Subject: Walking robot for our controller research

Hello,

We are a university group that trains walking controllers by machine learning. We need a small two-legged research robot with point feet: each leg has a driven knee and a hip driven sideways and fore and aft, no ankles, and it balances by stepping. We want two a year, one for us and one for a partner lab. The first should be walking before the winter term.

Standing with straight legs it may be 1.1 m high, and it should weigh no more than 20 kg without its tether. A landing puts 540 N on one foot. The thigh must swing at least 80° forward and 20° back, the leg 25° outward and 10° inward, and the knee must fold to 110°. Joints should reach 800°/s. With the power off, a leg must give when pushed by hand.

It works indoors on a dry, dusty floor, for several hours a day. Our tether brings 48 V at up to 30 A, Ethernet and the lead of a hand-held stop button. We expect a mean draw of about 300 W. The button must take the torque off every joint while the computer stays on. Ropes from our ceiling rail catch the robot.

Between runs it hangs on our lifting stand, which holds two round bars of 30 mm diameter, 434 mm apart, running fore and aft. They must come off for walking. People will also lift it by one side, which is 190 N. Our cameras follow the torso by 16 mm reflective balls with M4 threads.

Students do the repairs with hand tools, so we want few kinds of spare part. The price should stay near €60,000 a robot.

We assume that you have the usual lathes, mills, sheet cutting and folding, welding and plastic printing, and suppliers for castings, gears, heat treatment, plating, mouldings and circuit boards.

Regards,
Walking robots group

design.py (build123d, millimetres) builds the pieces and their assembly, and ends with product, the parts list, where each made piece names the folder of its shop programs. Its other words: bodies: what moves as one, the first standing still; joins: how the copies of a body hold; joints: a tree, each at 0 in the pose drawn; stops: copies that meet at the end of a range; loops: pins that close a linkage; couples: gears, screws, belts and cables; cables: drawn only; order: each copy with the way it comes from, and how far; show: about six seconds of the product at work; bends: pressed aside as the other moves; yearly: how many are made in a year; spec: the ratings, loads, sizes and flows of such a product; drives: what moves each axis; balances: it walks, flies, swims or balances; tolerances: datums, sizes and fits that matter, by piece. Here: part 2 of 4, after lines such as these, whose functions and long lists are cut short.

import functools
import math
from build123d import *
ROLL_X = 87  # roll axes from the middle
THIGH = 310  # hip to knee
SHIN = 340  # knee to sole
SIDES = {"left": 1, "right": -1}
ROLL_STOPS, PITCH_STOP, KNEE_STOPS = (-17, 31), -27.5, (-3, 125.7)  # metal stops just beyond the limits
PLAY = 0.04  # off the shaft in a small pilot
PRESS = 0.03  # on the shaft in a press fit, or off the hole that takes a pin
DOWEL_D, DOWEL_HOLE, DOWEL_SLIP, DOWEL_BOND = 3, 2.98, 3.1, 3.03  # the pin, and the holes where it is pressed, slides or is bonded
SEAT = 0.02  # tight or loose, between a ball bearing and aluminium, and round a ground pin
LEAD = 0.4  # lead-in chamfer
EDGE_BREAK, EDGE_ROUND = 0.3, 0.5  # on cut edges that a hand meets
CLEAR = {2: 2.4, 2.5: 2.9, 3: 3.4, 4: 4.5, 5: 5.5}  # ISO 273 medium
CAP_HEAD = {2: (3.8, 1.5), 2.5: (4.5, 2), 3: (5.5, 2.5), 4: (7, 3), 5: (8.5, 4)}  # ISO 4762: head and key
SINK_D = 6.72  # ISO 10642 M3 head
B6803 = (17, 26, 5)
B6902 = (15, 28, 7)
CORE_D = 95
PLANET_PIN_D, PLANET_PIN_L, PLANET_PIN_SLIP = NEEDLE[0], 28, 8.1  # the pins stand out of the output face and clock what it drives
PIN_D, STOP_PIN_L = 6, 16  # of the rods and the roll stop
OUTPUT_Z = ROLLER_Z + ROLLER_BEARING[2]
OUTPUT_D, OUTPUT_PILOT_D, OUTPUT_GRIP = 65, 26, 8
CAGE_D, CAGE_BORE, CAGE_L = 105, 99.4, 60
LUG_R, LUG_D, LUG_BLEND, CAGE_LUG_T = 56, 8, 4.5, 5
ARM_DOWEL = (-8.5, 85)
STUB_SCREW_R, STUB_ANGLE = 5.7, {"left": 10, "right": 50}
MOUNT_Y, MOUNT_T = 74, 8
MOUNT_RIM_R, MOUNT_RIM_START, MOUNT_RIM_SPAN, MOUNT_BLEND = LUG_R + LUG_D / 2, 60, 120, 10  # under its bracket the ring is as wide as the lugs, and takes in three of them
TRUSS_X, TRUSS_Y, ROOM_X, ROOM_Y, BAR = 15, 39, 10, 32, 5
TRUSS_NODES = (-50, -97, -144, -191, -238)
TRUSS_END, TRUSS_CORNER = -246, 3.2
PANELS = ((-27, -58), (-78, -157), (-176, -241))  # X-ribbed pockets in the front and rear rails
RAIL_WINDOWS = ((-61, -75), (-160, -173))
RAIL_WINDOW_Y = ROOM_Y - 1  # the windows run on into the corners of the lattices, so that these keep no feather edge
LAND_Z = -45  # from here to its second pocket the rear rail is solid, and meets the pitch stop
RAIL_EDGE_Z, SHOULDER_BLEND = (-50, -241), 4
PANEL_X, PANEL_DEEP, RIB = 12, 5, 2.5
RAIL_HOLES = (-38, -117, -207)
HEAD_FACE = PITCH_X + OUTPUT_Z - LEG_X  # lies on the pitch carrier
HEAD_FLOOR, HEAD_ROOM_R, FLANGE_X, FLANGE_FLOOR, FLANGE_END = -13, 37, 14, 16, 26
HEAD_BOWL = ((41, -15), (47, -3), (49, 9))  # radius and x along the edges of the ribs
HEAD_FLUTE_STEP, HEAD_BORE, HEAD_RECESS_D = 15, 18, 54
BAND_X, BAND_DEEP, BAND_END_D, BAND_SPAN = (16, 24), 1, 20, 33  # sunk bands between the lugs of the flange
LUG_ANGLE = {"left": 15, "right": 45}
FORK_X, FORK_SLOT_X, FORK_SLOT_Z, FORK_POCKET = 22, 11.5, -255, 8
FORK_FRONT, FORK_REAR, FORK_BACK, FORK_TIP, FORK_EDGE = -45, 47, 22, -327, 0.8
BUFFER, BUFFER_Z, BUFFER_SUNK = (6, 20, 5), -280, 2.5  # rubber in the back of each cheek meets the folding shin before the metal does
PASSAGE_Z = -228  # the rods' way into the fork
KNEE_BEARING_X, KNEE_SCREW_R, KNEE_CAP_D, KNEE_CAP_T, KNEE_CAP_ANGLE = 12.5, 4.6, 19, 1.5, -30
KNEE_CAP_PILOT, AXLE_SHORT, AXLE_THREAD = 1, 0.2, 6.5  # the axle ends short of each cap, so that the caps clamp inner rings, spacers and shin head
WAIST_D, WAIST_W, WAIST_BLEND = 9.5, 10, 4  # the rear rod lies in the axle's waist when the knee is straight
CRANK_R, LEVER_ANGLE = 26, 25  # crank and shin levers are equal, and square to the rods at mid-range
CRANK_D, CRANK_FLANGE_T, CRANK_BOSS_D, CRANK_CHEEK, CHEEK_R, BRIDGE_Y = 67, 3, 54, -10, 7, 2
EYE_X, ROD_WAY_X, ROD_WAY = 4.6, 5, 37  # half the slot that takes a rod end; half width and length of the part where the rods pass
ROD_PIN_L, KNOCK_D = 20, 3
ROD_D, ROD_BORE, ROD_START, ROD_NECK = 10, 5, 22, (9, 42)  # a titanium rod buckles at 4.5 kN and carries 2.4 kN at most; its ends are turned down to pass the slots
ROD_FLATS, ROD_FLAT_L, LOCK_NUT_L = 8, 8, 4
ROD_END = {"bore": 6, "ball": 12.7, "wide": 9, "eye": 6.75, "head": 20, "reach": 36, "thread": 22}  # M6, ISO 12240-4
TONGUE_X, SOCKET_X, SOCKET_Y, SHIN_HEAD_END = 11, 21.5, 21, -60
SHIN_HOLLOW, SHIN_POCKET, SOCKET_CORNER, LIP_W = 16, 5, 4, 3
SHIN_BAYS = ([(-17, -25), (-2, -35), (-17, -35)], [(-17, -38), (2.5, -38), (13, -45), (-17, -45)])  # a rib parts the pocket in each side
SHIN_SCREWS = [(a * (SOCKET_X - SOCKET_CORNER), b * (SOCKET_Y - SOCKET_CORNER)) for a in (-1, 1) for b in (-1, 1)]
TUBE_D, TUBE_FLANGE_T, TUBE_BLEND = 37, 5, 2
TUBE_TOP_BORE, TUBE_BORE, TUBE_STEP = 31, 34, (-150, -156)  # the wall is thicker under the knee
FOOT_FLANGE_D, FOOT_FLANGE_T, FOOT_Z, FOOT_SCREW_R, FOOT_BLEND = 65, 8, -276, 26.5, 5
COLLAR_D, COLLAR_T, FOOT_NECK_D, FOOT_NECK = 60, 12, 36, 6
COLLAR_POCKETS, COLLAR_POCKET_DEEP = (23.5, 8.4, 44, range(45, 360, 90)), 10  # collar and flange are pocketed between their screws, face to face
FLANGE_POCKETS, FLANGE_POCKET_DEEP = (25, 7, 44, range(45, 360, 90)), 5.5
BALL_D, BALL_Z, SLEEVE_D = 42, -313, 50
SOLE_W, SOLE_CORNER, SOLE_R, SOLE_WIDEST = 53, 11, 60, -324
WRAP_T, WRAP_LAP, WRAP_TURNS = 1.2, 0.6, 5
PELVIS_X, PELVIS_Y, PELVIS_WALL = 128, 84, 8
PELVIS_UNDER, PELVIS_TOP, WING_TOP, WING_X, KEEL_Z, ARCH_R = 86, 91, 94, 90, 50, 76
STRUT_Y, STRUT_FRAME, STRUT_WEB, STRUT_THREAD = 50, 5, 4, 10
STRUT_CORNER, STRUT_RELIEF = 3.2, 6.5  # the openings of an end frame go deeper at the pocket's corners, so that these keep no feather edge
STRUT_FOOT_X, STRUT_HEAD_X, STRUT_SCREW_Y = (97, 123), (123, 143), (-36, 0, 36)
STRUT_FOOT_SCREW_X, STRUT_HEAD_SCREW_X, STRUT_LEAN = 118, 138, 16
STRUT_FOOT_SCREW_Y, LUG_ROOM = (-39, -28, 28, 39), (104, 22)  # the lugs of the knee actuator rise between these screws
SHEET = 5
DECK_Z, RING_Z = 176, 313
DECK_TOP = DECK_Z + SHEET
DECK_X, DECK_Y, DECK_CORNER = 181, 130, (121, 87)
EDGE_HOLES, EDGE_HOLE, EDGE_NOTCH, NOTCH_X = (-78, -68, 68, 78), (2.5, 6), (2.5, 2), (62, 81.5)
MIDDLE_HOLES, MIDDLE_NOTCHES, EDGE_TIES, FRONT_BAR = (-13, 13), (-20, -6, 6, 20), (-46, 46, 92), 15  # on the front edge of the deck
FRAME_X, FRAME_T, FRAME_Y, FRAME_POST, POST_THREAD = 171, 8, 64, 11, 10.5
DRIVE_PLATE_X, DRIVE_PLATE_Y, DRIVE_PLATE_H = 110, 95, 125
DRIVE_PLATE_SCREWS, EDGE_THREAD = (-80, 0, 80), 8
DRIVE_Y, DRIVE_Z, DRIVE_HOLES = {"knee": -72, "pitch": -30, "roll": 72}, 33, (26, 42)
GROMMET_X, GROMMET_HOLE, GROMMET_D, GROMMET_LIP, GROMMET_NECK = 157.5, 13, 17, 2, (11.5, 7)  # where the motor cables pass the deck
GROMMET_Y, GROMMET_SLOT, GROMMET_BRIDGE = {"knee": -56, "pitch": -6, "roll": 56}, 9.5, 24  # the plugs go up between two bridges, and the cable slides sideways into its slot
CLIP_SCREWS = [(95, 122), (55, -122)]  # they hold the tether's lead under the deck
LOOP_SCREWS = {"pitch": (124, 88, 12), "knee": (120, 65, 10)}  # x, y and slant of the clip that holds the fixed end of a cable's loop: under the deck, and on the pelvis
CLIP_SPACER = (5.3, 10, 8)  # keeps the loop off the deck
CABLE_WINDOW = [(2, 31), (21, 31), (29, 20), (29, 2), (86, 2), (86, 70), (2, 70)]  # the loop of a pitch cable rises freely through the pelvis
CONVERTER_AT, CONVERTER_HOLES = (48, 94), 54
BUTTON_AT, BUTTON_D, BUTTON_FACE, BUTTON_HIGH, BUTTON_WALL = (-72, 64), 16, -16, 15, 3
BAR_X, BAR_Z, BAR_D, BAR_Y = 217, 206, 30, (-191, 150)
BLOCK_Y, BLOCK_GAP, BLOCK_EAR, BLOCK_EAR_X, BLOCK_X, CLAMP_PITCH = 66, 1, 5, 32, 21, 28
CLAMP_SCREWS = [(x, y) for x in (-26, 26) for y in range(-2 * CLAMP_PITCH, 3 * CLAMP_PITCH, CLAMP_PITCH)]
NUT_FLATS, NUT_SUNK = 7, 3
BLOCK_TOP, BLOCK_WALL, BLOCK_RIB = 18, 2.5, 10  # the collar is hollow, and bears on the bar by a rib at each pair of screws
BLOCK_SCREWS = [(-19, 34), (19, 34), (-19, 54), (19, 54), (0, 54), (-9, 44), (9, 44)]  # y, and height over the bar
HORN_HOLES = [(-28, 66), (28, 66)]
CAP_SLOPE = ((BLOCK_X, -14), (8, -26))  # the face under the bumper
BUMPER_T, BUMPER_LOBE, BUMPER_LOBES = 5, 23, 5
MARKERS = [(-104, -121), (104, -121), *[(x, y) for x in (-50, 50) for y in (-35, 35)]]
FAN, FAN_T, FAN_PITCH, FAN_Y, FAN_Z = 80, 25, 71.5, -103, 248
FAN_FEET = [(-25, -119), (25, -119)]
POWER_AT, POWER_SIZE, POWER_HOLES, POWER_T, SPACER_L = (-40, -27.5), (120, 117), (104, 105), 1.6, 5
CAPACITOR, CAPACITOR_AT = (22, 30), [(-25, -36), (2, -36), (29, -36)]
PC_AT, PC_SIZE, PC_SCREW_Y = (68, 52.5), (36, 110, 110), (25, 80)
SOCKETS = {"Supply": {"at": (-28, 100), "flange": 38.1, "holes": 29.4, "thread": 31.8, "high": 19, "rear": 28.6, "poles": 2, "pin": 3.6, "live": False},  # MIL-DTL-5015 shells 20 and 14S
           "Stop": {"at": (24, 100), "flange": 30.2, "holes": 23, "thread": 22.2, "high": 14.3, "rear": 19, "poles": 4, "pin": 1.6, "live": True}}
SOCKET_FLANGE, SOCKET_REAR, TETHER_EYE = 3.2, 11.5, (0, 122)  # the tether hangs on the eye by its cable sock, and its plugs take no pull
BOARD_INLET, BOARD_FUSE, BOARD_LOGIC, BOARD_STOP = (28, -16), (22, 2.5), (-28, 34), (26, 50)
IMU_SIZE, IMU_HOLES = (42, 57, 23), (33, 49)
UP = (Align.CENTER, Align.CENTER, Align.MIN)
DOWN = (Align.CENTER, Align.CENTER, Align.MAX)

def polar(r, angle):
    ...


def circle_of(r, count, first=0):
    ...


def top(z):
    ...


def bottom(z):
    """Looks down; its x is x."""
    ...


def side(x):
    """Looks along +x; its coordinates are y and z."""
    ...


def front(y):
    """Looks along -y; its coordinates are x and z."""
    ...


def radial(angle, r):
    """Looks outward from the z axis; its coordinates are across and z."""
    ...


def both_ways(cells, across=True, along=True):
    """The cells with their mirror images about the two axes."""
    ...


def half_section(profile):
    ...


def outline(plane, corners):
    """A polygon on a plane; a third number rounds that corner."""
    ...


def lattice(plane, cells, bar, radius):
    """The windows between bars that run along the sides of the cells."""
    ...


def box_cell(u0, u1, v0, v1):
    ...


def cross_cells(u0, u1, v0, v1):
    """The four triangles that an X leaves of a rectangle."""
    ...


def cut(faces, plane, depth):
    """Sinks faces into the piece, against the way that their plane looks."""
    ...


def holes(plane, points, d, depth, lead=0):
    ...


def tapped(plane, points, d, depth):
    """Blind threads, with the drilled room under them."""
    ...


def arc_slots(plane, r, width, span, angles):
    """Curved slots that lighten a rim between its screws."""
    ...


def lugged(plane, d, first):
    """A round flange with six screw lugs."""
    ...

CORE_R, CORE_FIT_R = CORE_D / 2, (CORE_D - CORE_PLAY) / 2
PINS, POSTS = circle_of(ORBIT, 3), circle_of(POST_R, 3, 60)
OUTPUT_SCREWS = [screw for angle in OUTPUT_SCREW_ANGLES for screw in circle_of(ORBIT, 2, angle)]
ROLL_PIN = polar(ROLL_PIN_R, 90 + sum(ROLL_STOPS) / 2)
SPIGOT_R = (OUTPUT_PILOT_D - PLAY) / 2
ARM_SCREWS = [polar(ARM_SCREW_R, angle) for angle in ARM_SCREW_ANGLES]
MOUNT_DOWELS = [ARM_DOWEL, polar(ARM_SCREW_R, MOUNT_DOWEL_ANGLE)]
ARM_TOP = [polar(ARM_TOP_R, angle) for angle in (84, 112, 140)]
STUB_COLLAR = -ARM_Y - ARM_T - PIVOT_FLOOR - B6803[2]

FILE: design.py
ROLL_STUB = [(0, -1.3), ((B6803[0] - PLAY) / 2, -1.3, LEAD), ((B6803[0] - PLAY) / 2, 0), (9.8, 0), (9.8, STUB_COLLAR - 0.3), (B6803[0] / 2 - 0.01, STUB_COLLAR - 0.3),
             (B6803[0] / 2 - 0.01, STUB_COLLAR + B6803[2], LEAD), (0, STUB_COLLAR + B6803[2])]


def make_roll_stub():
    with BuildPart() as stub:
        revolve(half_section(ROLL_STUB), Axis.Z)
        holes(bottom(-2), circle_of(STUB_SCREW_R, 4), 3, 12)
    return stub.part


def make_roll_mount():
    """The same plate, turned over, serves the other side."""
    with BuildPart() as mount:
        with BuildSketch() as plate:
            add(lugged(Plane.XY, CAGE_D, 0))
            with BuildLine():
                crown = ThreePointArc(*ARM_TOP)
                Polyline(crown @ 0, polar(CAGE_D / 2 - 3, 77), (0, 0), polar(CAGE_D / 2 - 3, 157), crown @ 1)
            make_face()
            with BuildLine():
                rim = CenterArc((0, 0), MOUNT_RIM_R, MOUNT_RIM_START, MOUNT_RIM_SPAN)
                Polyline(rim @ 0, (0, 0), rim @ 1)
            make_face()
            for angle in (78, 155):
                fillet(plate.vertices().sort_by_distance((*polar(MOUNT_RIM_R, angle), 0))[0], MOUNT_BLEND)
        extrude(amount=MOUNT_T)
        cut(lattice(top(MOUNT_T), [[(5, 72), (-16, 71), (-14, 60), (6.5, 61)], [(-23, 69), (-48, 55), (-42, 44), (-21, 58)]], 0, 3.2), Plane.XY, MOUNT_T)
        holes(top(MOUNT_T), [(0, 0)], CORE_D, MOUNT_T, LEAD)
        holes(bottom(0), [(0, 0)], CORE_D, MOUNT_T, LEAD)
        holes(top(MOUNT_T), circle_of(LUG_R, 6), 3, MOUNT_T)
        holes(top(MOUNT_T), MOUNT_DOWELS, DOWEL_HOLE, MOUNT_T)
        holes(top(MOUNT_T), ARM_SCREWS, 4, MOUNT_T)
        holes(top(MOUNT_T), [ROLL_PIN], PIN_D - PRESS, MOUNT_T)
    return mount.part


# ---- Thigh
def truss_cells():
    """The windows of the inner and the outer side. The two lattices are half a bay apart, so that each opens the back of the other to the cutter."""
    y, (a, b, c, d, e) = ROOM_Y + BAR / 2, TRUSS_NODES
    inner = [[(0, a), (y, b), (0, c), (-y, b)], [(0, c), (y, d), (0, e), (-y, d)], [(y, b), (0, a), (6, -42), (y, -26)], [(y, b), (y, d), (0, c)], [(y, d), (y, e + 1), (1, e + 1)]]
    outer = [[(0, b), (y, c), (0, d), (-y, c)], [(0, b), (y - 5, a - 7), (5 - y, a - 7)], [(0, d), (y - 1, e + 1), (1 - y, e + 1)], [(y, a), (y, c), (0, b)], [(y, c), (y, e), (0, d)]]
    return both_ways(inner, along=False), both_ways(outer, along=False)


def flute(angle):
    """The distance of a flute's centre from the hip axis, and its radius; under the axis its floor is the rail."""
    half, lean = math.sin(math.radians(HEAD_FLUTE_STEP / 2)), abs(math.cos(math.radians(angle))) if angle % 360 > 180 else 1
    centre = (TRUSS_Y - RIB / 2) / (lean - half)
    return centre, centre * half - RIB / 2


HEAD_RIB_END = polar(flute(-2 * HEAD_FLUTE_STEP)[0], -2 * HEAD_FLUTE_STEP)[1]


def head_ribs():
    """The head seen along its axis: flutes with round floors between thin ribs."""
    with BuildSketch(side(-TRUSS_X)) as flute_sketch:
        with Locations((0, HEAD_RIB_END)):
            Rectangle(CAGE_D, CAGE_D, align=(Align.CENTER, Align.MIN))
        for angle in range(-2 * HEAD_FLUTE_STEP, 180 + 3 * HEAD_FLUTE_STEP, HEAD_FLUTE_STEP):
            centre, radius = flute(angle)
            with BuildLine():
                lips = [Vector(polar(centre, angle)) + polar(radius, angle + way * (90 + HEAD_FLUTE_STEP / 2)) for way in (1, -1)]
                ThreePointArc(lips[0], polar(centre - radius, angle), lips[1])
                Polyline(lips[0], lips[0] + polar(10, angle + HEAD_FLUTE_STEP / 2), lips[1] + polar(10, angle - HEAD_FLUTE_STEP / 2), lips[1])
            make_face(mode=Mode.SUBTRACT)
    return flute_sketch.sketch


def head_bowl():
    with BuildPart() as bowl:
        with BuildSketch():
            with BuildLine():
                edge = ThreePointArc(*[(x, r) for r, x in HEAD_BOWL])
                Polyline(edge @ 1, (FLANGE_X, HEAD_BOWL[2][0]), (FLANGE_X, 0), (-TRUSS_X, 0), edge @ 0)
            make_face()
        revolve(axis=Axis.X)
        extrude(head_ribs(), FLANGE_X + TRUSS_X, dir=(1, 0, 0), mode=Mode.INTERSECT)
    return bowl.part


FORK_POCKETS = ([(-41, -251), (-12, -251), (-12, -276), (17.5, -264), (17.5, -297), (8, -293), (-8, -293), (-17, -302), (-17, -323), (-27, -323), (-37, -290)], [(-8, -251), (38, -251), (-8, -270)])
FORK_HEEL = ((FORK_BACK, -262), (FORK_REAR, -250.5))
BUFFER_X, BAND_R = (FORK_SLOT_X + FORK_X) / 2, (CAGE_D + BAND_END_D) / 2 - BAND_DEEP


def fork_block():
    with BuildPart() as block:
        with BuildSketch(side(-FORK_X)) as fork:
            with BuildLine():
                brow = ThreePointArc((FORK_FRONT, TRUSS_END), (FORK_FRONT + 4, -288), (FORK_FRONT + 16, FORK_TIP))
                Polyline(brow @ 1, (FORK_BACK, FORK_TIP), *FORK_HEEL, (FORK_REAR, TRUSS_END), brow @ 0)
            make_face()
            for corner, radius in (((FORK_BACK, FORK_TIP), 19), (FORK_HEEL[0], 5.5), ((FORK_FRONT + 16, FORK_TIP), 4), (FORK_HEEL[1], 2), ((FORK_REAR, TRUSS_END), 2), ((FORK_FRONT, TRUSS_END), 1)):
                fillet(fork.vertices().sort_by_distance((*corner, 0))[0], radius)
        extrude(amount=2 * FORK_X)
        sides = block.edges().group_by(Axis.X)
        chamfer(sides[0] + sides[-1], FORK_EDGE)
    return block.part


def thigh(name):
    """Drawn as the left one; the right one is its mirror image, with the lugs where the same cage has them."""
    lugs = circle_of(LUG_R, 6, LUG_ANGLE[name])
    with BuildPart() as part:
        with BuildSketch(side(0)) as truss:
            Circle(TRUSS_Y)
            Rectangle(2 * TRUSS_Y, -TRUSS_END, align=(Align.CENTER, Align.MAX))
            with Locations((0, TRUSS_END)):
                Rectangle(2 * TRUSS_Y + 9, 2, align=(Align.CENTER, Align.MAX))
            fillet([truss.vertices().sort_by_distance((y, TRUSS_END, 0))[0] for y in (-TRUSS_Y, TRUSS_Y)], 4.2)
        extrude(amount=TRUSS_X + SHOULDER_BLEND, both=True)
        flanks = both_ways([box_cell(TRUSS_X, 2 * FORK_X, TRUSS_END, CAGE_D)], along=False)  # the sides blend into the shoulders of the fork
        extrude(lattice(front(0), flanks, 0, SHOULDER_BLEND), FORK_REAR, dir=(0, 1, 0), both=True, mode=Mode.SUBTRACT)
        add(head_bowl())
        extrude(lugged(side(FLANGE_X), CAGE_D, LUG_ANGLE[name]), FLANGE_END - FLANGE_X)
        with Locations(side(HEAD_FACE)):
            Cylinder(OUTPUT_D / 2, -TRUSS_X - HEAD_FACE, align=UP)
            Cylinder(SPIGOT_R, 2, align=DOWN)
        cut(arc_slots(side(BAND_X[1]), BAND_R, BAND_END_D, BAND_SPAN, [LUG_ANGLE[name] + 30 + 60 * k for k in range(6)]), side(0), BAND_X[1] - BAND_X[0])
        add(fork_block())
        # The room for crank and rods
        holes(side(FLANGE_END), [(0, 0)], CORE_D, FLANGE_END - FLANGE_FLOOR, LEAD)
        holes(side(FLANGE_END), [(0, 0)], 2 * HEAD_ROOM_R, FLANGE_END - HEAD_FLOOR)
        with BuildSketch(side(FLANGE_FLOOR)) as throat:
            Circle(CORE_R - 1)
            Rectangle(2 * ROOM_Y, CORE_R, align=(Align.CENTER, Align.MAX), mode=Mode.INTERSECT)
            fillet(throat.vertices().group_by(Axis.Y)[0], 6.5)
        extrude(amount=-FLANGE_FLOOR - ROOM_X, mode=Mode.SUBTRACT)
        Box(2 * ROOM_X, 2 * ROOM_Y, -PASSAGE_Z, align=DOWN, mode=Mode.SUBTRACT)
        with BuildSketch(top(PASSAGE_Z)):
            SlotOverall(2 * ROOM_Y, 2 * ROOM_X, rotation=90)
        extrude(amount=FORK_SLOT_Z - PASSAGE_Z - 2, mode=Mode.SUBTRACT)
        inner, outer = truss_cells()
        cut(lattice(side(ROOM_X), inner, BAR, TRUSS_CORNER), side(0), TRUSS_X + ROOM_X)
        cut(lattice(side(TRUSS_X), outer, BAR, TRUSS_CORNER), side(0), TRUSS_X + ROOM_X)
        # Front and rear rails
        edge = PANEL_X + RIB / 2
        for y, panels in ((-TRUSS_Y, PANELS), (TRUSS_Y - PANEL_DEEP, [(PANELS[0][0], LAND_Z), *PANELS[1:]])):
            cut(lattice(front(y), [cell for z0, z1 in panels for cell in cross_cells(-edge, edge, z1 - RIB / 2, z0 + RIB / 2)], RIB, 1.6), front(y), PANEL_DEEP)
        for y, windows in ((-TRUSS_Y, RAIL_WINDOWS), (RAIL_WINDOW_Y, RAIL_WINDOWS[1:])):
            cut(lattice(front(y), [box_cell(-PANEL_X, PANEL_X, z1, z0) for z0, z1 in windows], 0, 3.2), front(y), TRUSS_Y - RAIL_WINDOW_Y)
        with BuildSketch(top(RAIL_EDGE_Z[0])):  # the four long edges are chamfered like the fork's
            with GridLocations(2 * TRUSS_X, 2 * TRUSS_Y, 2, 2):
                RegularPolygon(FORK_EDGE, 4)
        extrude(amount=RAIL_EDGE_Z[1] - RAIL_EDGE_Z[0], mode=Mode.SUBTRACT)
        holes(side(TRUSS_X), [(way * (ROOM_Y + TRUSS_Y) / 2, z) for way in (-1, 1) for z in RAIL_HOLES[1:]], 3, 1.5)
        # Knee fork
        cut(outline(front(FORK_FRONT - 1), [(-FORK_SLOT_X, FORK_TIP - 1), (FORK_SLOT_X, FORK_TIP - 1), (FORK_SLOT_X, FORK_SLOT_Z, 5.2), (-FORK_SLOT_X, FORK_SLOT_Z, 5.2)]), front(0), 2 * FORK_REAR + 1)
        for x in (FORK_X, FORK_POCKET - FORK_X):
            cut(lattice(side(x), FORK_POCKETS, 0, 2.2), side(x), FORK_POCKET)
        cut(lattice(front(FORK_BACK - BUFFER_SUNK), [box_cell(x - BUFFER[0] / 2, x + BUFFER[0] / 2, BUFFER_Z - BUFFER[1] / 2 - 3, BUFFER_Z + BUFFER[1] / 2 + 3) for x in (-BUFFER_X, BUFFER_X)], 0, 2.2), front(0), BUFFER_SUNK)
        holes(side(FORK_X), [(0, -THIGH)], B6902[1] - 3, 2 * FORK_X)
        for angle in (0, 180):
            holes(radial(angle, FORK_X), [(0, -THIGH)], B6902[1] - SEAT, FORK_X - KNEE_BEARING_X, LEAD)
        # Holes of the head
        holes(side(FLANGE_END), lugs, 3, FLANGE_END - FLANGE_X)
        floor = Plane((HEAD_FLOOR, 0, 0), (0, 0, 1), (1, 0, 0))
        holes(floor, [(0, 0)], HEAD_RECESS_D, HEAD_FLOOR - HEAD_FACE - OUTPUT_GRIP)
        holes(floor, PINS, PLANET_PIN_SLIP, HEAD_FLOOR - HEAD_FACE)
        holes(floor, OUTPUT_SCREWS, CLEAR[5], HEAD_FLOOR - HEAD_FACE)
        holes(side(HEAD_FLOOR), [(0, 0)], HEAD_BORE, FLANGE_END)
        if name == "right":
            mirror(about=Plane.YZ, mode=Mode.REPLACE)
    return part.part


def make_left_thigh():
    return thigh("left")


def make_right_thigh():
    return thigh("right")


def make_knee_buffer():
    """Its pocket is longer than it is, so that it has room to bulge"""
    with BuildPart() as buffer:
        with BuildSketch():
            RectangleRounded(*BUFFER[:2], 1)
        extrude(amount=BUFFER[2])
    return buffer.part


CRANK_FACE = FLANGE_END + CAGE_L - OUTPUT_Z  # lies on the knee carrier
CRANK_SEAT, CRANK_PINS = CRANK_FACE - OUTPUT_GRIP, circle_of(CRANK_R, 2)
CRANK_DRILLED = ROD_PIN_L + 2
CRANK = [(0, CRANK_FACE - CRANK_FLANGE_T), (CRANK_D / 2, CRANK_FACE - CRANK_FLANGE_T), (CRANK_D / 2, CRANK_FACE),
         (SPIGOT_R, CRANK_FACE), (SPIGOT_R, CRANK_FACE + 2, LEAD), (0, CRANK_FACE + 2)]


def make_knee_crank():
    """Piloted, pinned and bolted on the knee carrier. Its axis is z, which points outboard; the rods leave toward -y"""
    with BuildPart() as crank:
        with BuildSketch(top(CRANK_CHEEK)) as cheeks:
            with Locations(*CRANK_PINS, (-7, 6), (7, 6)):
                Circle(CHEEK_R)
            make_hull()
        extrude(amount=CRANK_SEAT - CRANK_CHEEK)
        with BuildSketch(front(0)):  # the slots for the rod ends leave a bridge
            with GridLocations(2 * (12 + CRANK_R), 1, 2, 1):
                SlotOverall(2 * CRANK_R, 2 * EYE_X)
        extrude(amount=CRANK_R, both=True, mode=Mode.SUBTRACT)
        with BuildSketch(front(BRIDGE_Y)):
            SlotOverall(ROD_WAY, 2 * ROD_WAY_X)
        extrude(amount=CRANK_R, mode=Mode.SUBTRACT)
        holes(top(CRANK_FACE), OUTPUT_SCREWS, 9, CRANK_FACE - CRANK_CHEEK)
        with BuildSketch(top(CRANK_SEAT)) as boss:
            add(cheeks.sketch_local)
            Circle(CRANK_BOSS_D / 2)
            fillet([v for v in boss.vertices() if abs(math.hypot(v.X, v.Y) - CRANK_BOSS_D / 2) < 0.01], 4.2)
        extrude(amount=OUTPUT_GRIP - CRANK_FLANGE_T)
        revolve(half_section(CRANK), Axis.Z)
        holes(top(CRANK_FACE + 2), [(0, 0)], HEAD_BORE, OUTPUT_GRIP)
        holes(top(CRANK_FACE), OUTPUT_SCREWS, CLEAR[5], OUTPUT_GRIP)
        holes(top(CRANK_FACE), PINS, PLANET_PIN_SLIP, OUTPUT_GRIP + 0.5)
        holes(bottom(CRANK_CHEEK), CRANK_PINS, PIN_D - PRESS, ROD_PIN_L, LEAD)
        holes(bottom(CRANK_CHEEK), CRANK_PINS, PIN_D - 0.2, CRANK_DRILLED)
        holes(top(CRANK_FACE), circle_of(CRANK_R + 1.5, 2), KNOCK_D, CRANK_FACE - EYE_X)  # to drive the pins out
    return crank.part


ROD_L = THIGH - 2 * ROD_START
ROD_THREAD = ROD_END["reach"] - ROD_START + 2
ROD_HALF = [(ROD_NECK[0] / 2, 0), (ROD_NECK[0] / 2, ROD_NECK[1]), (ROD_D / 2, ROD_NECK[1] + 2)]
ROD = [(ROD_BORE / 2, 0), *ROD_HALF, *[(r, ROD_L - z) for r, z in reversed(ROD_HALF)], (ROD_BORE / 2, ROD_L)]
LOCK_NUT = box_cell(ROD_BORE / 2, ROD_NECK[0] / 2, 0, LOCK_NUT_L)


def spanner_hexagon(length):
    with PolarLocations(ROD_FLATS, 6):
        Box(ROD_FLATS, ROD_D, length, align=UP, mode=Mode.SUBTRACT)


def make_knee_rod():
    """Its upper thread is left-hand: turned by its hexagon it takes its length, and the nut locks it. Both threads are drawn alike"""
    with BuildPart() as rod:
        revolve(half_section(ROD), Axis.Z)
        for plane in (top(ROD_L), bottom(0)):
            holes(plane, [(0, 0)], 6, ROD_THREAD)
        spanner_hexagon(ROD_FLAT_L)
    return rod.part


def make_rod_lock_nut():
    """No wider than the rod's end, so that it passes the slot of the shin head."""
    with BuildPart() as nut:
        revolve(half_section(LOCK_NUT), Axis.Z)
        holes(top(LOCK_NUT_L), [(0, 0)], 6, LOCK_NUT_L)
        spanner_hexagon(LOCK_NUT_L)
    return nut.part


KNEE_CAP_X = KNEE_BEARING_X + B6902[2]
AXLE_R, AXLE_END, AXLE_SCREWS = (B6902[0] - SEAT) / 2, KNEE_CAP_X - KNEE_CAP_PILOT - AXLE_SHORT, circle_of(KNEE_SCREW_R, 4, 45)
KNEE_AXLE = [(0, -AXLE_END), (AXLE_R, -AXLE_END, LEAD), (AXLE_R, AXLE_END, LEAD), (0, AXLE_END)]
KNEE_SPACER = box_cell(B6902[0] / 2 + 0.05, KNEE_CAP_D / 2, 0, KNEE_BEARING_X - TONGUE_X)
KNEE_CAP = [(0, -KNEE_CAP_PILOT), ((B6902[0] - PLAY) / 2, -KNEE_CAP_PILOT, 0.1), ((B6902[0] - PLAY) / 2, 0), (KNEE_CAP_D / 2, 0), (KNEE_CAP_D / 2, KNEE_CAP_T, LEAD), (0, KNEE_CAP_T)]


def make_knee_axle():
    """Slides through the shin head and both bearings of the fork; its screwed caps clamp it, so that it comes out with hand tools"""
    with BuildPart() as axle:
        revolve(half_section(KNEE_AXLE), Axis.Z)
        with BuildSketch(Plane.XZ):
            with Locations((WAIST_D / 2 + WAIST_BLEND, 0)):
                SlotOverall(WAIST_W, 2 * WAIST_BLEND, rotation=90)
        revolve(axis=Axis.Z, mode=Mode.SUBTRACT)
        for plane in (top(AXLE_END), bottom(-AXLE_END)):
            tapped(plane, AXLE_SCREWS, 2.5, AXLE_THREAD)
    return axle.part


def make_knee_spacer():
    """Between the shin head and a bearing's inner ring"""
    with BuildPart() as spacer:
        revolve(half_section(KNEE_SPACER), Axis.Z)
    return spacer.part


def make_knee_cap():
    with BuildPart() as cap:
        revolve(half_section(KNEE_CAP), Axis.Z)
        holes(top(KNEE_CAP_T), AXLE_SCREWS, CLEAR[2.5], KNEE_CAP_T + KNEE_CAP_PILOT)
    return cap.part


# ---- Shin and foot
LEVERS = [polar(CRANK_R, 90 + LEVER_ANGLE), polar(CRANK_R, 270 + LEVER_ANGLE)]  # front and rear, as y and z
LIP = [(y, (FORK_TIP + THIGH) / math.cos(math.radians(KNEE_STOPS[0])) - y * math.tan(math.radians(KNEE_STOPS[0]))) for y in (-SOCKET_Y, LIP_W - SOCKET_Y)]  # lies flat on the tip of the fork at the straight stop
SHOULDER = [*LIP, (LIP_W - SOCKET_Y, -21.5, 2.2), (-11.6, -21.5), (SOCKET_Y, -42)]  # its slope lies along the back of the fork when the knee is folded
HEAD_SPIGOT_R, SHIN_SPIGOT_R = (TUBE_TOP_BORE - PLAY) / 2, (TUBE_BORE - PLAY) / 2

def make_shin_head():
    with BuildPart() as head:
        with BuildSketch(side(-TONGUE_X)):
            with Locations(LEVERS[0]):
                Circle(11)
            with Locations((0, 0)):
                Circle(13)
            with Locations(LEVERS[1]):
                Circle(8)
            with Locations((-SOCKET_Y + 4, 10), (-SOCKET_Y + 4, -40), (SOCKET_Y - 5, -44)):
                Circle(4)
            make_hull()
        extrude(amount=2 * TONGUE_X)
        extrude(outline(side(-SOCKET_X), [*SHOULDER, (SOCKET_Y, SHIN_HEAD_END), (-SOCKET_Y, SHIN_HEAD_END)]), 2 * SOCKET_X, dir=(1, 0, 0))
        with BuildSketch(top(SHIN_HEAD_END)):
            RectangleRounded(2 * SOCKET_X, 2 * SOCKET_Y, SOCKET_CORNER)
        extrude(amount=2 * -SHIN_HEAD_END, mode=Mode.INTERSECT)
        revolve(half_section([(0, SHIN_HEAD_END), (HEAD_SPIGOT_R, SHIN_HEAD_END), (HEAD_SPIGOT_R, SHIN_HEAD_END - 2, LEAD), (0, SHIN_HEAD_END - 2)]), Axis.Z)
        holes(bottom(SHIN_HEAD_END - 2), [(0, 0)], TUBE_TOP_BORE - 5, SHIN_HOLLOW + 2)
        with BuildSketch(front(0)):  # slot for the two rod ends
            with Locations((0, 12 + CRANK_R)):
                SlotOverall(2 * CRANK_R, 2 * EYE_X, rotation=90)
        extrude(amount=SOCKET_Y + 1, mode=Mode.SUBTRACT)
        with BuildSketch(front(-2)):
            SlotOverall(82, 2 * EYE_X, rotation=90)
            SlotOverall(ROD_WAY, 2 * ROD_WAY_X, rotation=90)
        extrude(amount=-2 * SOCKET_Y, mode=Mode.SUBTRACT)
        for y in (-SOCKET_Y, SOCKET_Y - 12):
            cut(lattice(front(y), [box_cell(-10.5, 10.5, SHIN_HEAD_END + 2.5, -44)], 0, 2.2), front(y), 12)
        cut(lattice(front(-SOCKET_Y), [box_cell(-6.5, 6.5, -32, -22)], 0, 2.2), front(0), 6)
        holes(front(-SOCKET_Y), [(-5, -17), (5, -17), (-9.5, -34), (9.5, -34)], 3, 5)
        holes(front(-SOCKET_Y), [(-16, -38), (16, -38)], 3, 2)
        for x in (SOCKET_X, SHIN_POCKET - SOCKET_X):
            cut(lattice(side(x), [box_cell(-11, 11, SHIN_HEAD_END + 2.5, -49), *SHIN_BAYS], 0, 2.2), side(x), SHIN_POCKET)
        holes(side(TONGUE_X), LEVERS, PIN_D - PRESS, 2 * TONGUE_X, LEAD)
        holes(side(TONGUE_X), [(0, 0)], B6902[0], 2 * TONGUE_X, LEAD)
        tapped(bottom(SHIN_HEAD_END), SHIN_SCREWS, 4, 10.5)
    return head.part


TUBE_TOP, FOOT_TOP = SHIN_HEAD_END - TUBE_FLANGE_T, FOOT_Z + FOOT_FLANGE_T
FOOT_SCREWS = circle_of(FOOT_SCREW_R, 4, 0)
TUBE_INSIDE = [(TUBE_TOP_BORE / 2 + LEAD, SHIN_HEAD_END), (TUBE_TOP_BORE / 2, SHIN_HEAD_END - LEAD), (TUBE_TOP_BORE / 2, TUBE_STEP[0]), (TUBE_BORE / 2, TUBE_STEP[1]),
               (TUBE_BORE / 2, FOOT_Z + LEAD), (TUBE_BORE / 2 + LEAD, FOOT_Z)]


def make_shin_tube():
    with BuildPart() as tube:
        revolve(outline(Plane.XZ, [(0, SHIN_HEAD_END), (SOCKET_Y, SHIN_HEAD_END), (SOCKET_Y, TUBE_TOP), (TUBE_D / 2, TUBE_TOP, TUBE_BLEND), (TUBE_D / 2, FOOT_TOP, FOOT_BLEND - 1),
                                   (FOOT_FLANGE_D / 2, FOOT_TOP), (FOOT_FLANGE_D / 2, FOOT_Z), (0, FOOT_Z)]), Axis.Z)
        with BuildSketch(top(TUBE_TOP)):
            RectangleRounded(2 * SOCKET_X, 2 * SOCKET_Y, SOCKET_CORNER)
        extrude(amount=TUBE_FLANGE_T)
        revolve(half_section([(0, SHIN_HEAD_END), *TUBE_INSIDE, (0, FOOT_Z)]), Axis.Z, mode=Mode.SUBTRACT)
        holes(top(SHIN_HEAD_END), SHIN_SCREWS, CLEAR[4], TUBE_FLANGE_T)
        holes(top(FOOT_TOP), FOOT_SCREWS, CLEAR[4], FOOT_FLANGE_T)
        cut(arc_slots(bottom(FOOT_Z), *FLANGE_POCKETS), bottom(0), FLANGE_POCKET_DEEP)
    return tube.part


COLLAR_END = FOOT_Z - COLLAR_T
SLEEVE_TOP = COLLAR_END - FOOT_NECK
FOOT_CORE = [(0, BALL_Z), (BALL_D / 2, BALL_Z), (BALL_D / 2, SLEEVE_TOP), (FOOT_NECK_D / 2, SLEEVE_TOP), (FOOT_NECK_D / 2, COLLAR_END), (COLLAR_D / 2, COLLAR_END), (COLLAR_D / 2, FOOT_Z),
             (SHIN_SPIGOT_R, FOOT_Z), (SHIN_SPIGOT_R, FOOT_Z + 2, LEAD), (0, FOOT_Z + 2)]
FOOT_BORE, FOOT_BORE_END, FOOT_HOLLOW_D, FOOT_HOLLOW_Z = 30, -323, 37, (-297, -317)  # the hollow widens under the neck


def make_foot_core():
    with BuildPart() as core:
        revolve(half_section(FOOT_CORE), Axis.Z)
        with Locations((0, 0, BALL_Z)):
            Sphere(BALL_D / 2, arc_size2=0, align=None)
        holes(top(FOOT_Z + 2), [(0, 0)], FOOT_BORE, FOOT_Z + 2 - FOOT_BORE_END)
        holes(top(FOOT_HOLLOW_Z[0]), [(0, 0)], FOOT_HOLLOW_D, FOOT_HOLLOW_Z[0] - FOOT_HOLLOW_Z[1])
        cut(arc_slots(top(FOOT_Z), *COLLAR_POCKETS), Plane.XY, COLLAR_POCKET_DEEP)
        holes(top(FOOT_Z), FOOT_SCREWS, 4, COLLAR_T)
    return core.part


def make_foot_pad():
    """A round sleeve that swells into a square, crowned sole."""
    with BuildPart() as pad:
        with Locations((0, 0, SLEEVE_TOP)):
            Cylinder(SLEEVE_D / 2, SLEEVE_TOP - SOLE_WIDEST, align=DOWN)
        with BuildSketch(top(SOLE_WIDEST)):
            RectangleRounded(SOLE_W, SOLE_W, SOLE_CORNER)
        square = extrude(amount=SHIN + SOLE_WIDEST, both=True, mode=Mode.PRIVATE)
        with BuildPart():
            with BuildSketch(Plane.XZ):
                with BuildLine():
                    crown = CenterArc((0, SOLE_R - SHIN), SOLE_R, -90, 36)
                    Polyline(crown @ 1, ((crown @ 1).X, SOLE_WIDEST), (SLEEVE_D / 2, SOLE_WIDEST + 9), (0, SOLE_WIDEST + 9), crown @ 0)
                make_face()
            revolve(axis=Axis.Z)
            add(square, mode=Mode.INTERSECT)
        with Locations((0, 0, BALL_Z)):
            Sphere(BALL_D / 2 + 0.05, arc_size2=0, align=None, mode=Mode.SUBTRACT)
            Cylinder(BALL_D / 2 + 0.05, SHIN, align=UP, mode=Mode.SUBTRACT)
    return pad.part


def make_foot_tape():
    """Each turn laps over the one before; they are drawn as rings"""
    r, turn = SLEEVE_D / 2, (COLLAR_END - SOLE_WIDEST - 9.5) / WRAP_TURNS
    laps = [(r + WRAP_T + (lower - 0.5) * WRAP_LAP, COLLAR_END - (k + lower) * turn) for k in range(WRAP_TURNS) for lower in (0, 1)]
    with BuildPart() as tape:
        revolve(half_section([(r, COLLAR_END), *laps, (r, laps[-1][1])]), Axis.Z)
    return tape.part


# ---- Pelvis and struts
WALL_SCREWS = [(s * (ROLL_X + u), v) for s in (1, -1) for u, v in ARM_SCREWS]
STRUT_FEET = [(s * STRUT_FOOT_SCREW_X, y) for s in (1, -1) for y in STRUT_FOOT_SCREW_Y]
IMU_SCREWS = [(s * IMU_HOLES[0] / 2, s * IMU_HOLES[1] / 2) for s in (1, -1)]
LOOP_THREADS = {axis: [(s * x, y) for s in SIDES.values()] for axis, (x, y, _) in LOOP_SCREWS.items()}
PELVIS_CELLS = [[(0, 36), (34, 36), (60, 66), (0, 66)], [(34, 36), (88, 36), (88, 66), (60, 66)], [(27, -28), (27, 28), (50, 0)], [(29, 36), (54, 0), (88, 0), (88, 36)]]


def make_pelvis():
    """A deck plate with a deep beam at each end, milled from one block."""
    with BuildPart() as pelvis:
        with BuildSketch(front(PELVIS_Y)):
            with BuildLine():
                keel = (ROLL_X - math.sqrt(ARCH_R ** 2 - KEEL_Z ** 2), KEEL_Z)
                Line((0, KEEL_Z), keel)
                RadiusArc(keel, (ROLL_X, ARCH_R), ARCH_R)
                Line((ROLL_X, ARCH_R), (PELVIS_X - 22, ARCH_R))
                TangentArc((PELVIS_X - 22, ARCH_R), (PELVIS_X, PELVIS_UNDER + 2), tangent=(1, 0))
                Polyline((PELVIS_X, PELVIS_UNDER + 2), (PELVIS_X, WING_TOP), (WING_X, WING_TOP), (WING_X, PELVIS_TOP), (0, PELVIS_TOP), (0, KEEL_Z))
            make_face()
            mirror(about=Plane.YZ)
        extrude(amount=2 * PELVIS_Y)
        between = PELVIS_Y - PELVIS_WALL
        Box(2 * PELVIS_X, 2 * between, PELVIS_UNDER + 2, align=UP, mode=Mode.SUBTRACT)
        with Locations((0, 0, PELVIS_UNDER)):  # the arms reach up beside this thicker middle
            Box(2 * PELVIS_X - 6, 2 * (between - 10.5), 2, align=UP)
        cut(lattice(top(PELVIS_UNDER + 2), both_ways([box_cell(LUG_ROOM[0], PELVIS_X + 6, -LUG_ROOM[1], LUG_ROOM[1])]), 0, 5.2), Plane.XY, 2)
        cut(lattice(top(WING_TOP), both_ways(PELVIS_CELLS), 4, 3.2), Plane.XY, 10)
        cut(lattice(top(WING_TOP), both_ways([CABLE_WINDOW, box_cell(-11, 11, -24, 24)], along=False), 0, 3.2), Plane.XY, 10)
        cut(lattice(top(PELVIS_UNDER + 5), both_ways([box_cell(94, 111, 2, 30), box_cell(94, 111, 34, 61)]), 0, 3.2), Plane.XY, 6)
        for plane, dowels in ((radial(90, PELVIS_Y), MOUNT_DOWELS), (radial(270, PELVIS_Y), [ARM_DOWEL])):
            cut(lattice(plane, [[(-37, 76), (-19, 56), (19, 56), (37, 76)]], 0, 2.2), plane, PELVIS_WALL)
            cut(lattice(plane, both_ways([[(5, 81.5), (62, 81.5), (67, 88.5), (5, 88.5)]], along=False), 0, 2.2), plane, 2)
            with BuildSketch(plane):  # three slots in each wing
                for z, length in ((86, 27), (83, 22), (80, 16)):
                    with Locations(*[(s * (94 + length / 2), z) for s in (1, -1)]):
                        SlotOverall(length, 2)
            extrude(amount=-5, mode=Mode.SUBTRACT)
            holes(plane, WALL_SCREWS, CLEAR[4], PELVIS_WALL)
            holes(plane, [(s * (ROLL_X + u), v) for s in (1, -1) for u, v in dowels], DOWEL_SLIP, PELVIS_WALL)
            holes(plane, [(0, ARM_DOWEL[1])], 3, 6)
        holes(top(WING_TOP), STRUT_FEET, CLEAR[4], 10)
        holes(bottom(PELVIS_UNDER), STRUT_FEET, 8, 4)  # the heads are sunk
        holes(top(PELVIS_TOP), IMU_SCREWS, 3, 10)
        holes(top(WING_TOP), LOOP_THREADS["knee"], 5, 10)
    return pelvis.part


STRUT_PLANE = Plane((110, 0, WING_TOP), (0, 1, 0), (math.cos(math.radians(STRUT_LEAN)), 0, -math.sin(math.radians(STRUT_LEAN))))  # the middle of the web
STRUT_OPEN = (9, 77)  # the web's free height, along its lean


def make_strut():
    """Drawn on the left; turned round it serves the right."""
    with BuildPart() as strut:
        extrude(outline(front(STRUT_Y), [(STRUT_FOOT_X[0], WING_TOP), (STRUT_FOOT_X[1], WING_TOP), (STRUT_FOOT_X[1], 108, 12), (137, 150, 12), (STRUT_HEAD_X[1], 164), (STRUT_HEAD_X[1], DECK_Z),
                                         (STRUT_HEAD_X[0], DECK_Z), (STRUT_HEAD_X[0], 160, 12), (110, 118, 12), (STRUT_FOOT_X[0], 97)]), 2 * STRUT_Y, dir=(0, -1, 0))
        inside = STRUT_Y - STRUT_FRAME
        for offset, way in ((STRUT_WEB / 2, 1), (-STRUT_WEB / 2, -1)):
            extrude(lattice(STRUT_PLANE.offset(offset), [box_cell(-inside, inside, *STRUT_OPEN)], 0, STRUT_CORNER), 20, dir=STRUT_PLANE.z_dir * way, mode=Mode.SUBTRACT)
        bays = [cell for y0, y1 in ((-inside, 0), (0, inside)) for cell in cross_cells(y0, y1, *STRUT_OPEN)]
        cut(lattice(STRUT_PLANE.offset(STRUT_WEB), bays, 4, STRUT_CORNER), STRUT_PLANE, 2 * STRUT_WEB)
        frame_holes = [[(128, 172), (141, 172), (128, 146)], [(101, 98), (119, 98), (119, 126)]]
        reliefs = [[*frame_holes[0][:2], (135.5, 161), (128, 164)], [*frame_holes[1][:2], (119, 109), (110, 112)]]
        for y in (-STRUT_Y, STRUT_Y - STRUT_RELIEF):
            cut(lattice(front(y), reliefs, 0, 1.6), front(y), STRUT_RELIEF)
        for y in (-STRUT_Y, inside):
            cut(lattice(front(y), frame_holes, 0, 1.6), front(y), STRUT_FRAME)
            with BuildSketch(front(y)):
                for at, lean in (((120.5, 137), 74), ((127.5, 132), 76)):
                    with Locations(at):
                        SlotOverall(16, 3.2, rotation=lean)
            extrude(amount=-STRUT_FRAME, mode=Mode.SUBTRACT)
        tapped(bottom(WING_TOP), [(STRUT_FOOT_SCREW_X, y) for y in STRUT_FOOT_SCREW_Y], 4, STRUT_THREAD)
        tapped(top(DECK_Z), [(STRUT_HEAD_SCREW_X, y) for y in STRUT_SCREW_Y], 4, STRUT_THREAD + 2)
    return strut.part


# ---- Electronics cage
FRAME_SCREWS = [(s * (FRAME_X + FRAME_T / 2), w * (FRAME_Y - FRAME_POST / 2)) for s in (1, -1) for w in (1, -1)]
POWER_SCREWS = [(POWER_AT[0] + a * POWER_HOLES[0] / 2, POWER_AT[1] + b * POWER_HOLES[1] / 2) for a in (1, -1) for b in (1, -1)]
SOCKET_SCREWS = [(size["at"][0] + a * size["holes"] / 2, size["at"][1] + b * size["holes"] / 2) for size in SOCKETS.values() for a in (1, -1) for b in (1, -1)]
DECK_HOLES = {
    4: FRAME_SCREWS + [(s * STRUT_HEAD_SCREW_X, y) for s in (1, -1) for y in STRUT_SCREW_Y],
    3: [(s * (DRIVE_PLATE_X + SHEET / 2), y) for s in (1, -1) for y in DRIVE_PLATE_SCREWS] + [(PC_AT[0], y) for y in PC_SCREW_Y],
}
DECK_THREADS = {2.5: SOCKET_SCREWS, 3: POWER_SCREWS + FAN_FEET, 4: CLIP_SCREWS, 5: LOOP_THREADS["pitch"] + [TETHER_EYE]}
GROMMETS = {f"{name} {axis}": (s * GROMMET_X, y) for name, s in SIDES.items() for axis, y in GROMMET_Y.items()}
CORNER_CELL = [(120, 88), (168, 88), (120, 124)]
DECK_CELLS = [[(0, 82), (62, 82), (103, 117), (0, 117)], [(66, 82), (110, 82), (110, 119)], [(0, 27), (15, 27), (57, 78), (0, 78)], [(16.5, 27), (41.5, 27), (89.5, 78), (58.5, 78)],
              [(43, 27), (110, 27), (110, 78), (91, 78)], box_cell(-23, 23, -23, 23), box_cell(24, 110, -23, 23), box_cell(115, 134, -50, 50), box_cell(142, 173, -52, 52), box_cell(115, 171, 54, 88), CORNER_CELL]
RING_CELLS = [[(-106, 117), (106, 117), (28, 40), (-28, 40)], [(33, 45), (105, 117), (112, 110), (40, 38)], [(51, 49), (116, 114), (116, 81), (66, 37)], [(57, -29), (57, 29), (124, 88), (155, 88), (155, -88), (124, -88)],
              box_cell(158, 176, -50, 50), [(57, -36), (57, 36), (7, 0)], [(-44, 38), (44, 38), (0, 6)], CORNER_CELL]


def octagon():
    """The outline of deck and top ring, with a notch each side of the pairs of edge holes."""
    wide, deep = EDGE_NOTCH
    notches = [corner for x in NOTCH_X for corner in ((x, DECK_Y, EDGE_ROUND), (x, DECK_Y - deep), (x + wide, DECK_Y - deep), (x + wide, DECK_Y, EDGE_ROUND))]
    quarter = [*notches, (DECK_CORNER[0], DECK_Y, 5), (DECK_X, DECK_CORNER[1], 5)]
    half = quarter + [(x, -y, *r) for x, y, *r in reversed(quarter)]
    return outline(Plane.XY, half + [(-x, y, *r) for x, y, *r in reversed(half)])


def edge_holes():
    for plane in (radial(90, DECK_Y), radial(270, DECK_Y)):
        holes(plane, [(x, SHEET / 2) for x in EDGE_HOLES], *EDGE_HOLE, EDGE_BREAK)  # for add-on guards


def make_deck():
    with BuildPart() as deck:
        extrude(octagon(), SHEET, dir=(0, 0, 1))
        cut(lattice(top(SHEET), both_ways(DECK_CELLS), 4, 2), Plane.XY, SHEET)
        with BuildSketch():  # bridges across the windows for grommets and sockets, and a boss for each clip
            with Locations(*GROMMETS.values()):
                Rectangle(34, GROMMET_BRIDGE)
            for size in SOCKETS.values():
                with Locations(size["at"]):
                    Rectangle(size["flange"], 34)
            with Locations(*LOOP_THREADS["pitch"]):
                Circle(CLIP_SPACER[1] / 2 + 2.5)
        extrude(amount=SHEET)
        with BuildSketch():
            for x, y in GROMMETS.values():
                with Locations((x, y)):
                    Circle(GROMMET_HOLE / 2)
                    Rectangle(GROMMET_SLOT, GROMMET_BRIDGE, align=(Align.CENTER, Align.MIN if y < 0 else Align.MAX))
        extrude(amount=SHEET, mode=Mode.SUBTRACT)
        for size in SOCKETS.values():
            holes(top(SHEET), [size["at"]], size["rear"] + 0.4, SHEET)
        for d, points in DECK_HOLES.items():
            holes(top(SHEET), points, CLEAR[d], SHEET)
        for d, points in DECK_THREADS.items():
            holes(top(SHEET), points, d, SHEET)
        edge_holes()
        holes(radial(270, DECK_Y), [(x, SHEET / 2) for x in MIDDLE_HOLES], *EDGE_HOLE, EDGE_BREAK)
        with Locations(*[(x, -DECK_Y) for x in MIDDLE_NOTCHES]):
            Box(*EDGE_NOTCH, SHEET, align=(Align.CENTER, Align.MIN, Align.MIN), mode=Mode.SUBTRACT)
        mouths = [(x + s * EDGE_NOTCH[0] / 2, -DECK_Y) for x in MIDDLE_NOTCHES for s in (1, -1)]
        mouths += [(x + s * GROMMET_SLOT / 2, y - math.copysign(GROMMET_BRIDGE / 2, y)) for x, y in GROMMETS.values() for s in (1, -1)]
        fillet([e for e in deck.edges().filter_by(Axis.Z) if any(math.dist((e.center().X, e.center().Y), p) < 0.01 for p in mouths)], EDGE_ROUND)
    return deck.part


def make_top_ring():
    with BuildPart() as ring:
        extrude(octagon(), SHEET, dir=(0, 0, 1))
        cut(lattice(top(SHEET), both_ways(RING_CELLS), 4, 1.5), Plane.XY, SHEET)
        with BuildSketch():
            with GridLocations(1, 2 * DECK_Y - 15, 1, 2):
                SlotOverall(108, 6)
        extrude(amount=SHEET, mode=Mode.SUBTRACT)
        holes(top(SHEET), [(0, 0)], 8, SHEET)
        holes(top(SHEET), FRAME_SCREWS + MARKERS, CLEAR[4], SHEET)
        edge_holes()
    return ring.part


FRAME_H = RING_Z - DECK_TOP
FRAME_THREADS = [(y, BAR_Z - DECK_TOP + z) for y, z in BLOCK_SCREWS]
FRAME_HOLES = [(-38, 100), (38, 100)]
SILL_SCREWS = [(y, 3.5) for y in range(-40, 41, 20)]  # for earthing tags and add-on guards


def make_side_frame():
    """Two posts, a sill and an X that carries the bar clamp; it lies flat here, with its height along y."""
    inside = FRAME_Y - FRAME_POST
    with BuildPart() as frame:
        extrude(outline(Plane.XY, [(-FRAME_Y, 0), (FRAME_Y, 0), (FRAME_Y, FRAME_H), (inside, FRAME_H), (inside, FRAME_H - 10, 4), (17, 86, 4), (-17, 86, 4), (-inside, FRAME_H - 10, 4), (-inside, FRAME_H), (-FRAME_Y, FRAME_H)]), FRAME_T, dir=(0, 0, 1))
        cut(lattice(top(FRAME_T), both_ways([[(inside, 24), (inside, 108), (26, 81), (26, 57)], [(-46, 7), (46, 7), (13, 52), (-13, 52)]], along=False), 0, 4), Plane.XY, FRAME_T)
        holes(top(FRAME_T), FRAME_THREADS, 4, FRAME_T)
        holes(top(FRAME_T), FRAME_HOLES, CLEAR[3], FRAME_T)
        holes(top(FRAME_T), SILL_SCREWS, 3, FRAME_T)
        posts = [(s * (FRAME_Y - FRAME_POST / 2), FRAME_T / 2) for s in (1, -1)]
        tapped(radial(90, FRAME_H), posts, 4, POST_THREAD)
        tapped(radial(270, 0), posts, 4, POST_THREAD)
    return frame.part


DRIVE_SCREWS = [(a * DRIVE_HOLES[0] / 2, b * DRIVE_HOLES[1] / 2) for a in (1, -1) for b in (1, -1)]
CONVERTER_SCREWS = [(CONVERTER_AT[0], CONVERTER_AT[1] + s * CONVERTER_HOLES / 2) for s in (1, -1)]
PLATE_HOLES = [(y + u, DRIVE_Z + v) for y in DRIVE_Y.values() for u, v in DRIVE_SCREWS] + CONVERTER_SCREWS
BUTTON_SCREWS = [(BUTTON_AT[0] + 18 + s * 6, BUTTON_AT[1]) for s in (1, -1)]
WINDOW_HOLES = box_cell(-91, 0, 66.5, 121.5)  # at the corners of the upper window


def make_drive_plate():
    """Heat sink and mount of three drives; it lies flat here, with its height along y."""
    with BuildPart() as plate:
        extrude(outline(Plane.XY, [(-DRIVE_PLATE_Y, 0), (DRIVE_PLATE_Y, 0), (DRIVE_PLATE_Y, DRIVE_PLATE_H, 4), (-DRIVE_PLATE_Y, DRIVE_PLATE_H, 4)]), SHEET, dir=(0, 0, 1))
        cut(lattice(top(SHEET), [box_cell(-91, 0, 68, 121), *cross_cells(0, 91, 70, 118), box_cell(-14, 21, 11, 65), box_cell(21, 56, 4, 65), box_cell(-56, -46, 4, 60)], 4, 2), Plane.XY, SHEET)
        cut(lattice(top(SHEET), [box_cell(y - 8, y + 8, DRIVE_Z - 17, DRIVE_Z + 17) for y in DRIVE_Y.values()], 0, 2), Plane.XY, SHEET)
        holes(top(SHEET), PLATE_HOLES, CLEAR[3], SHEET)
        holes(top(SHEET), BUTTON_SCREWS, 3, SHEET)
        holes(top(SHEET), WINDOW_HOLES, CLEAR[2], SHEET)
        tapped(radial(270, 0), [(y, SHEET / 2) for y in DRIVE_PLATE_SCREWS], 3, EDGE_THREAD)
    return plate.part


BLOCK_BACK = FRAME_X + FRAME_T - BAR_X


def make_bar_clamp():
    """A slit collar on a back plate. The bar runs along y through the origin; x points outboard."""
    wall, under = BLOCK_BACK + 8, -BLOCK_EAR - NUT_SUNK
    belly = [(*corner, 2) for corner in CAP_SLOPE]
    with BuildPart() as clamp:
        extrude(outline(front(BLOCK_Y), [(BLOCK_BACK, under), (-BLOCK_X, under), *[(-x, z, r) for x, z, r in belly], *reversed(belly), (BLOCK_X, under), (BLOCK_EAR_X, under, 1), (BLOCK_EAR_X, BLOCK_EAR, 1),
                                         (BLOCK_X, BLOCK_EAR), (BLOCK_X, BLOCK_TOP, 3), (-BLOCK_X, BLOCK_TOP, 3), (-BLOCK_X, BLOCK_EAR), (wall, BLOCK_EAR), (wall, BLOCK_TOP), (BLOCK_BACK, BLOCK_TOP)]), 2 * BLOCK_Y, dir=(0, -1, 0))
        horn = [(48, BLOCK_TOP), (27, 32, 6), (27, 56, 6), (36, 68, 2), (28, 72, 2), (14, 61, 5)]
        extrude(outline(side(BLOCK_BACK), horn + [(-y, *rest) for y, *rest in reversed(horn)]), 8, dir=(1, 0, 0))
        with Locations(((wall - BLOCK_X) / 2 + 1, 0, BLOCK_EAR)), GridLocations(1, CLAMP_PITCH, 1, 4):  # ribs between collar and back plate
            Box(-wall - BLOCK_X + 4, 12, BLOCK_TOP - BLOCK_EAR, align=UP)
        collar = [(BLOCK_X, BLOCK_TOP), (-BLOCK_X, BLOCK_TOP), *[(-x, z) for x, z in CAP_SLOPE], *reversed(CAP_SLOPE)]
        for y in range(-2 * CLAMP_PITCH, 2 * CLAMP_PITCH, CLAMP_PITCH):  # the bays open into the bore, by which the powder leaves
            cut(lattice(front(y + BLOCK_RIB / 2), [collar], 2 * BLOCK_WALL, 2), front(y), CLAMP_PITCH - BLOCK_RIB)
        holes(front(-BLOCK_Y), [(0, 0)], BAR_D + 0.2, 2 * BLOCK_Y, 1)
        with Locations((BLOCK_BACK + 3, 0, 0)):
            Box(2 * BLOCK_Y, 2 * BLOCK_Y, BLOCK_GAP, align=(Align.MIN, Align.CENTER, Align.CENTER), mode=Mode.SUBTRACT)
        holes(top(BLOCK_EAR), CLAMP_SCREWS, CLEAR[4], 2 * BLOCK_EAR)
        with BuildSketch(top(under)):  # the nuts are captive, so that one key frees the bar
            with Locations(*CLAMP_SCREWS):
                RegularPolygon(NUT_FLATS / 2 + 0.1, 6, major_radius=False)
        extrude(amount=NUT_SUNK, mode=Mode.SUBTRACT)
        holes(side(wall), BLOCK_SCREWS + HORN_HOLES, CLEAR[4], 8)
    return clamp.part


BUMPER_W = round(math.dist(*CAP_SLOPE))


def make_bumper():
    with BuildPart() as bumper:
        with BuildSketch():
            with GridLocations(1, BUMPER_LOBE, 1, BUMPER_LOBES):
                RectangleRounded(BUMPER_W, BUMPER_LOBE + 4, 6)
        extrude(amount=BUMPER_T)
    return bumper.part


BAR_L = BAR_Y[1] - BAR_Y[0]
CARRY_BAR = [(0, 0), (BAR_D / 2, 0, 1), (BAR_D / 2, BAR_L, 1), (2.5, BAR_L), (0, BAR_L - 2.5)]


def make_carry_bar():
    with BuildPart() as bar:
        revolve(half_section(CARRY_BAR), Axis.Z)
    return bar.part


FAN_SCREWS = [(s * FAN_PITCH / 2, FAN_Z - FAN_PITCH / 2) for s in (1, -1)]


def make_fan_stand():
    with BuildPart() as stand:
        with BuildSketch(front(FAN_Y + 4)):
            with Locations((0, DECK_TOP)):
                Rectangle(FAN + 4, FAN_SCREWS[0][1] + 8 - DECK_TOP, align=(Align.CENTER, Align.MIN))
            with Locations((0, FAN_Z)):
                Circle(FAN / 2 - 1, mode=Mode.SUBTRACT)
        extrude(amount=4)
        extrude(outline(top(DECK_TOP), [(-FAN / 2 - 2, FAN_Y), (-FAN / 2 - 2, FAN_Y - 22, 4), (FAN / 2 + 2, FAN_Y - 22, 4), (FAN / 2 + 2, FAN_Y)]), 4, dir=(0, 0, 1))
        for x in (-FAN / 2 - 2, FAN / 2 - 1):
            extrude(outline(side(x), [(FAN_Y, DECK_TOP), (FAN_Y - 18, DECK_TOP), (FAN_Y - 18, DECK_TOP + 4), (FAN_Y, FAN_Z - FAN / 2 - 2)]), 3, dir=(1, 0, 0))
        holes(front(FAN_Y), FAN_SCREWS, CLEAR[4], 4)
        holes(top(DECK_TOP + 4), FAN_FEET, CLEAR[3], 4)
    return stand.part


def make_button_holder():
    """Lies on the drive plate with z = 0; the button points along -x."""
    with BuildPart() as holder:
        with Locations((BUTTON_FACE, 0, 0)):
            Box(44, 12, 3, align=(Align.MIN, Align.CENTER, Align.MIN))
        with BuildSketch(side(BUTTON_FACE)):
            with Locations((0, BUTTON_HIGH)):
                Circle(BUTTON_D / 2 + 3)
            Rectangle(12, BUTTON_HIGH, align=(Align.CENTER, Align.MIN))
        extrude(amount=BUTTON_WALL)
        holes(side(BUTTON_FACE + BUTTON_WALL), [(0, BUTTON_HIGH)], BUTTON_D + 0.3, BUTTON_WALL)
        holes(top(3), [(u - BUTTON_AT[0], 0) for u, _ in BUTTON_SCREWS], CLEAR[3], 3)
    return holder.part


def make_power_board():
    with BuildPart() as board:
        with BuildSketch():
            Rectangle(*POWER_SIZE)
            with GridLocations(*POWER_HOLES, 2, 2):
                Circle(1.6, mode=Mode.SUBTRACT)
            with Locations(*CAPACITOR_AT), GridLocations(1, 10, 1, 2):  # snap-in pins
                Circle(1, mode=Mode.SUBTRACT)
            with Locations(BOARD_FUSE):  # peg of the fuse holder
                Circle(1.2, mode=Mode.SUBTRACT)
        extrude(amount=POWER_T)
    return board.part


# ---- Bought pieces
@functools.cache
def make_cap_screw(d, length):
    head, key = CAP_HEAD[d]
    with BuildPart() as screw:
        revolve(half_section([(0, -length), (d / 2, -length, 0.12 * d), (d / 2, 0), (head / 2, 0), (head / 2, d, 0.1 * d), (0, d)]), Axis.Z)
        with BuildSketch(top(d)):
            RegularPolygon(key / 2, 6, major_radius=False)
        extrude(amount=-0.55 * d, mode=Mode.SUBTRACT)
    return screw.part


def make_countersunk_screw(length=10):
    with BuildPart() as screw:
        revolve(half_section([(0, -length), (1.5, -length, 0.3), (1.5, 1.5 - SINK_D / 2), (SINK_D / 2, 0), (0, 0)]), Axis.Z)
        with BuildSketch():
            RegularPolygon(1, 6, major_radius=False)
        extrude(amount=-1.3, mode=Mode.SUBTRACT)
    return screw.part


def make_nut():
    with BuildPart() as nut:
        with BuildSketch():
            RegularPolygon(NUT_FLATS / 2, 6, major_radius=False)
            Circle(2, mode=Mode.SUBTRACT)
        extrude(amount=3.2)
    return nut.part


@functools.cache
def make_dowel(d, length):
    with BuildPart() as pin:
        revolve(half_section([(0, 0), (d / 2 - 0.05 * d, 0), (d / 2, 0.2 * d), (d / 2, length, 0.06 * d), (0, length)]), Axis.Z)
    return pin.part


@functools.cache
def make_sleeve(bore, outside, width, edge=0.2):
    """Spacers, magnets and capacitor cans."""
    with BuildPart() as sleeve:
        revolve(half_section([(bore / 2, 0, edge)[:3 if bore else 2], (outside / 2, 0, edge), (outside / 2, width, edge), (bore / 2, width, edge)[:3 if bore else 2]]), Axis.Z)
    return sleeve.part


def race_r(size):
    return size[0] / 2 + round((size[1] - size[0]) / 6.2, 2)
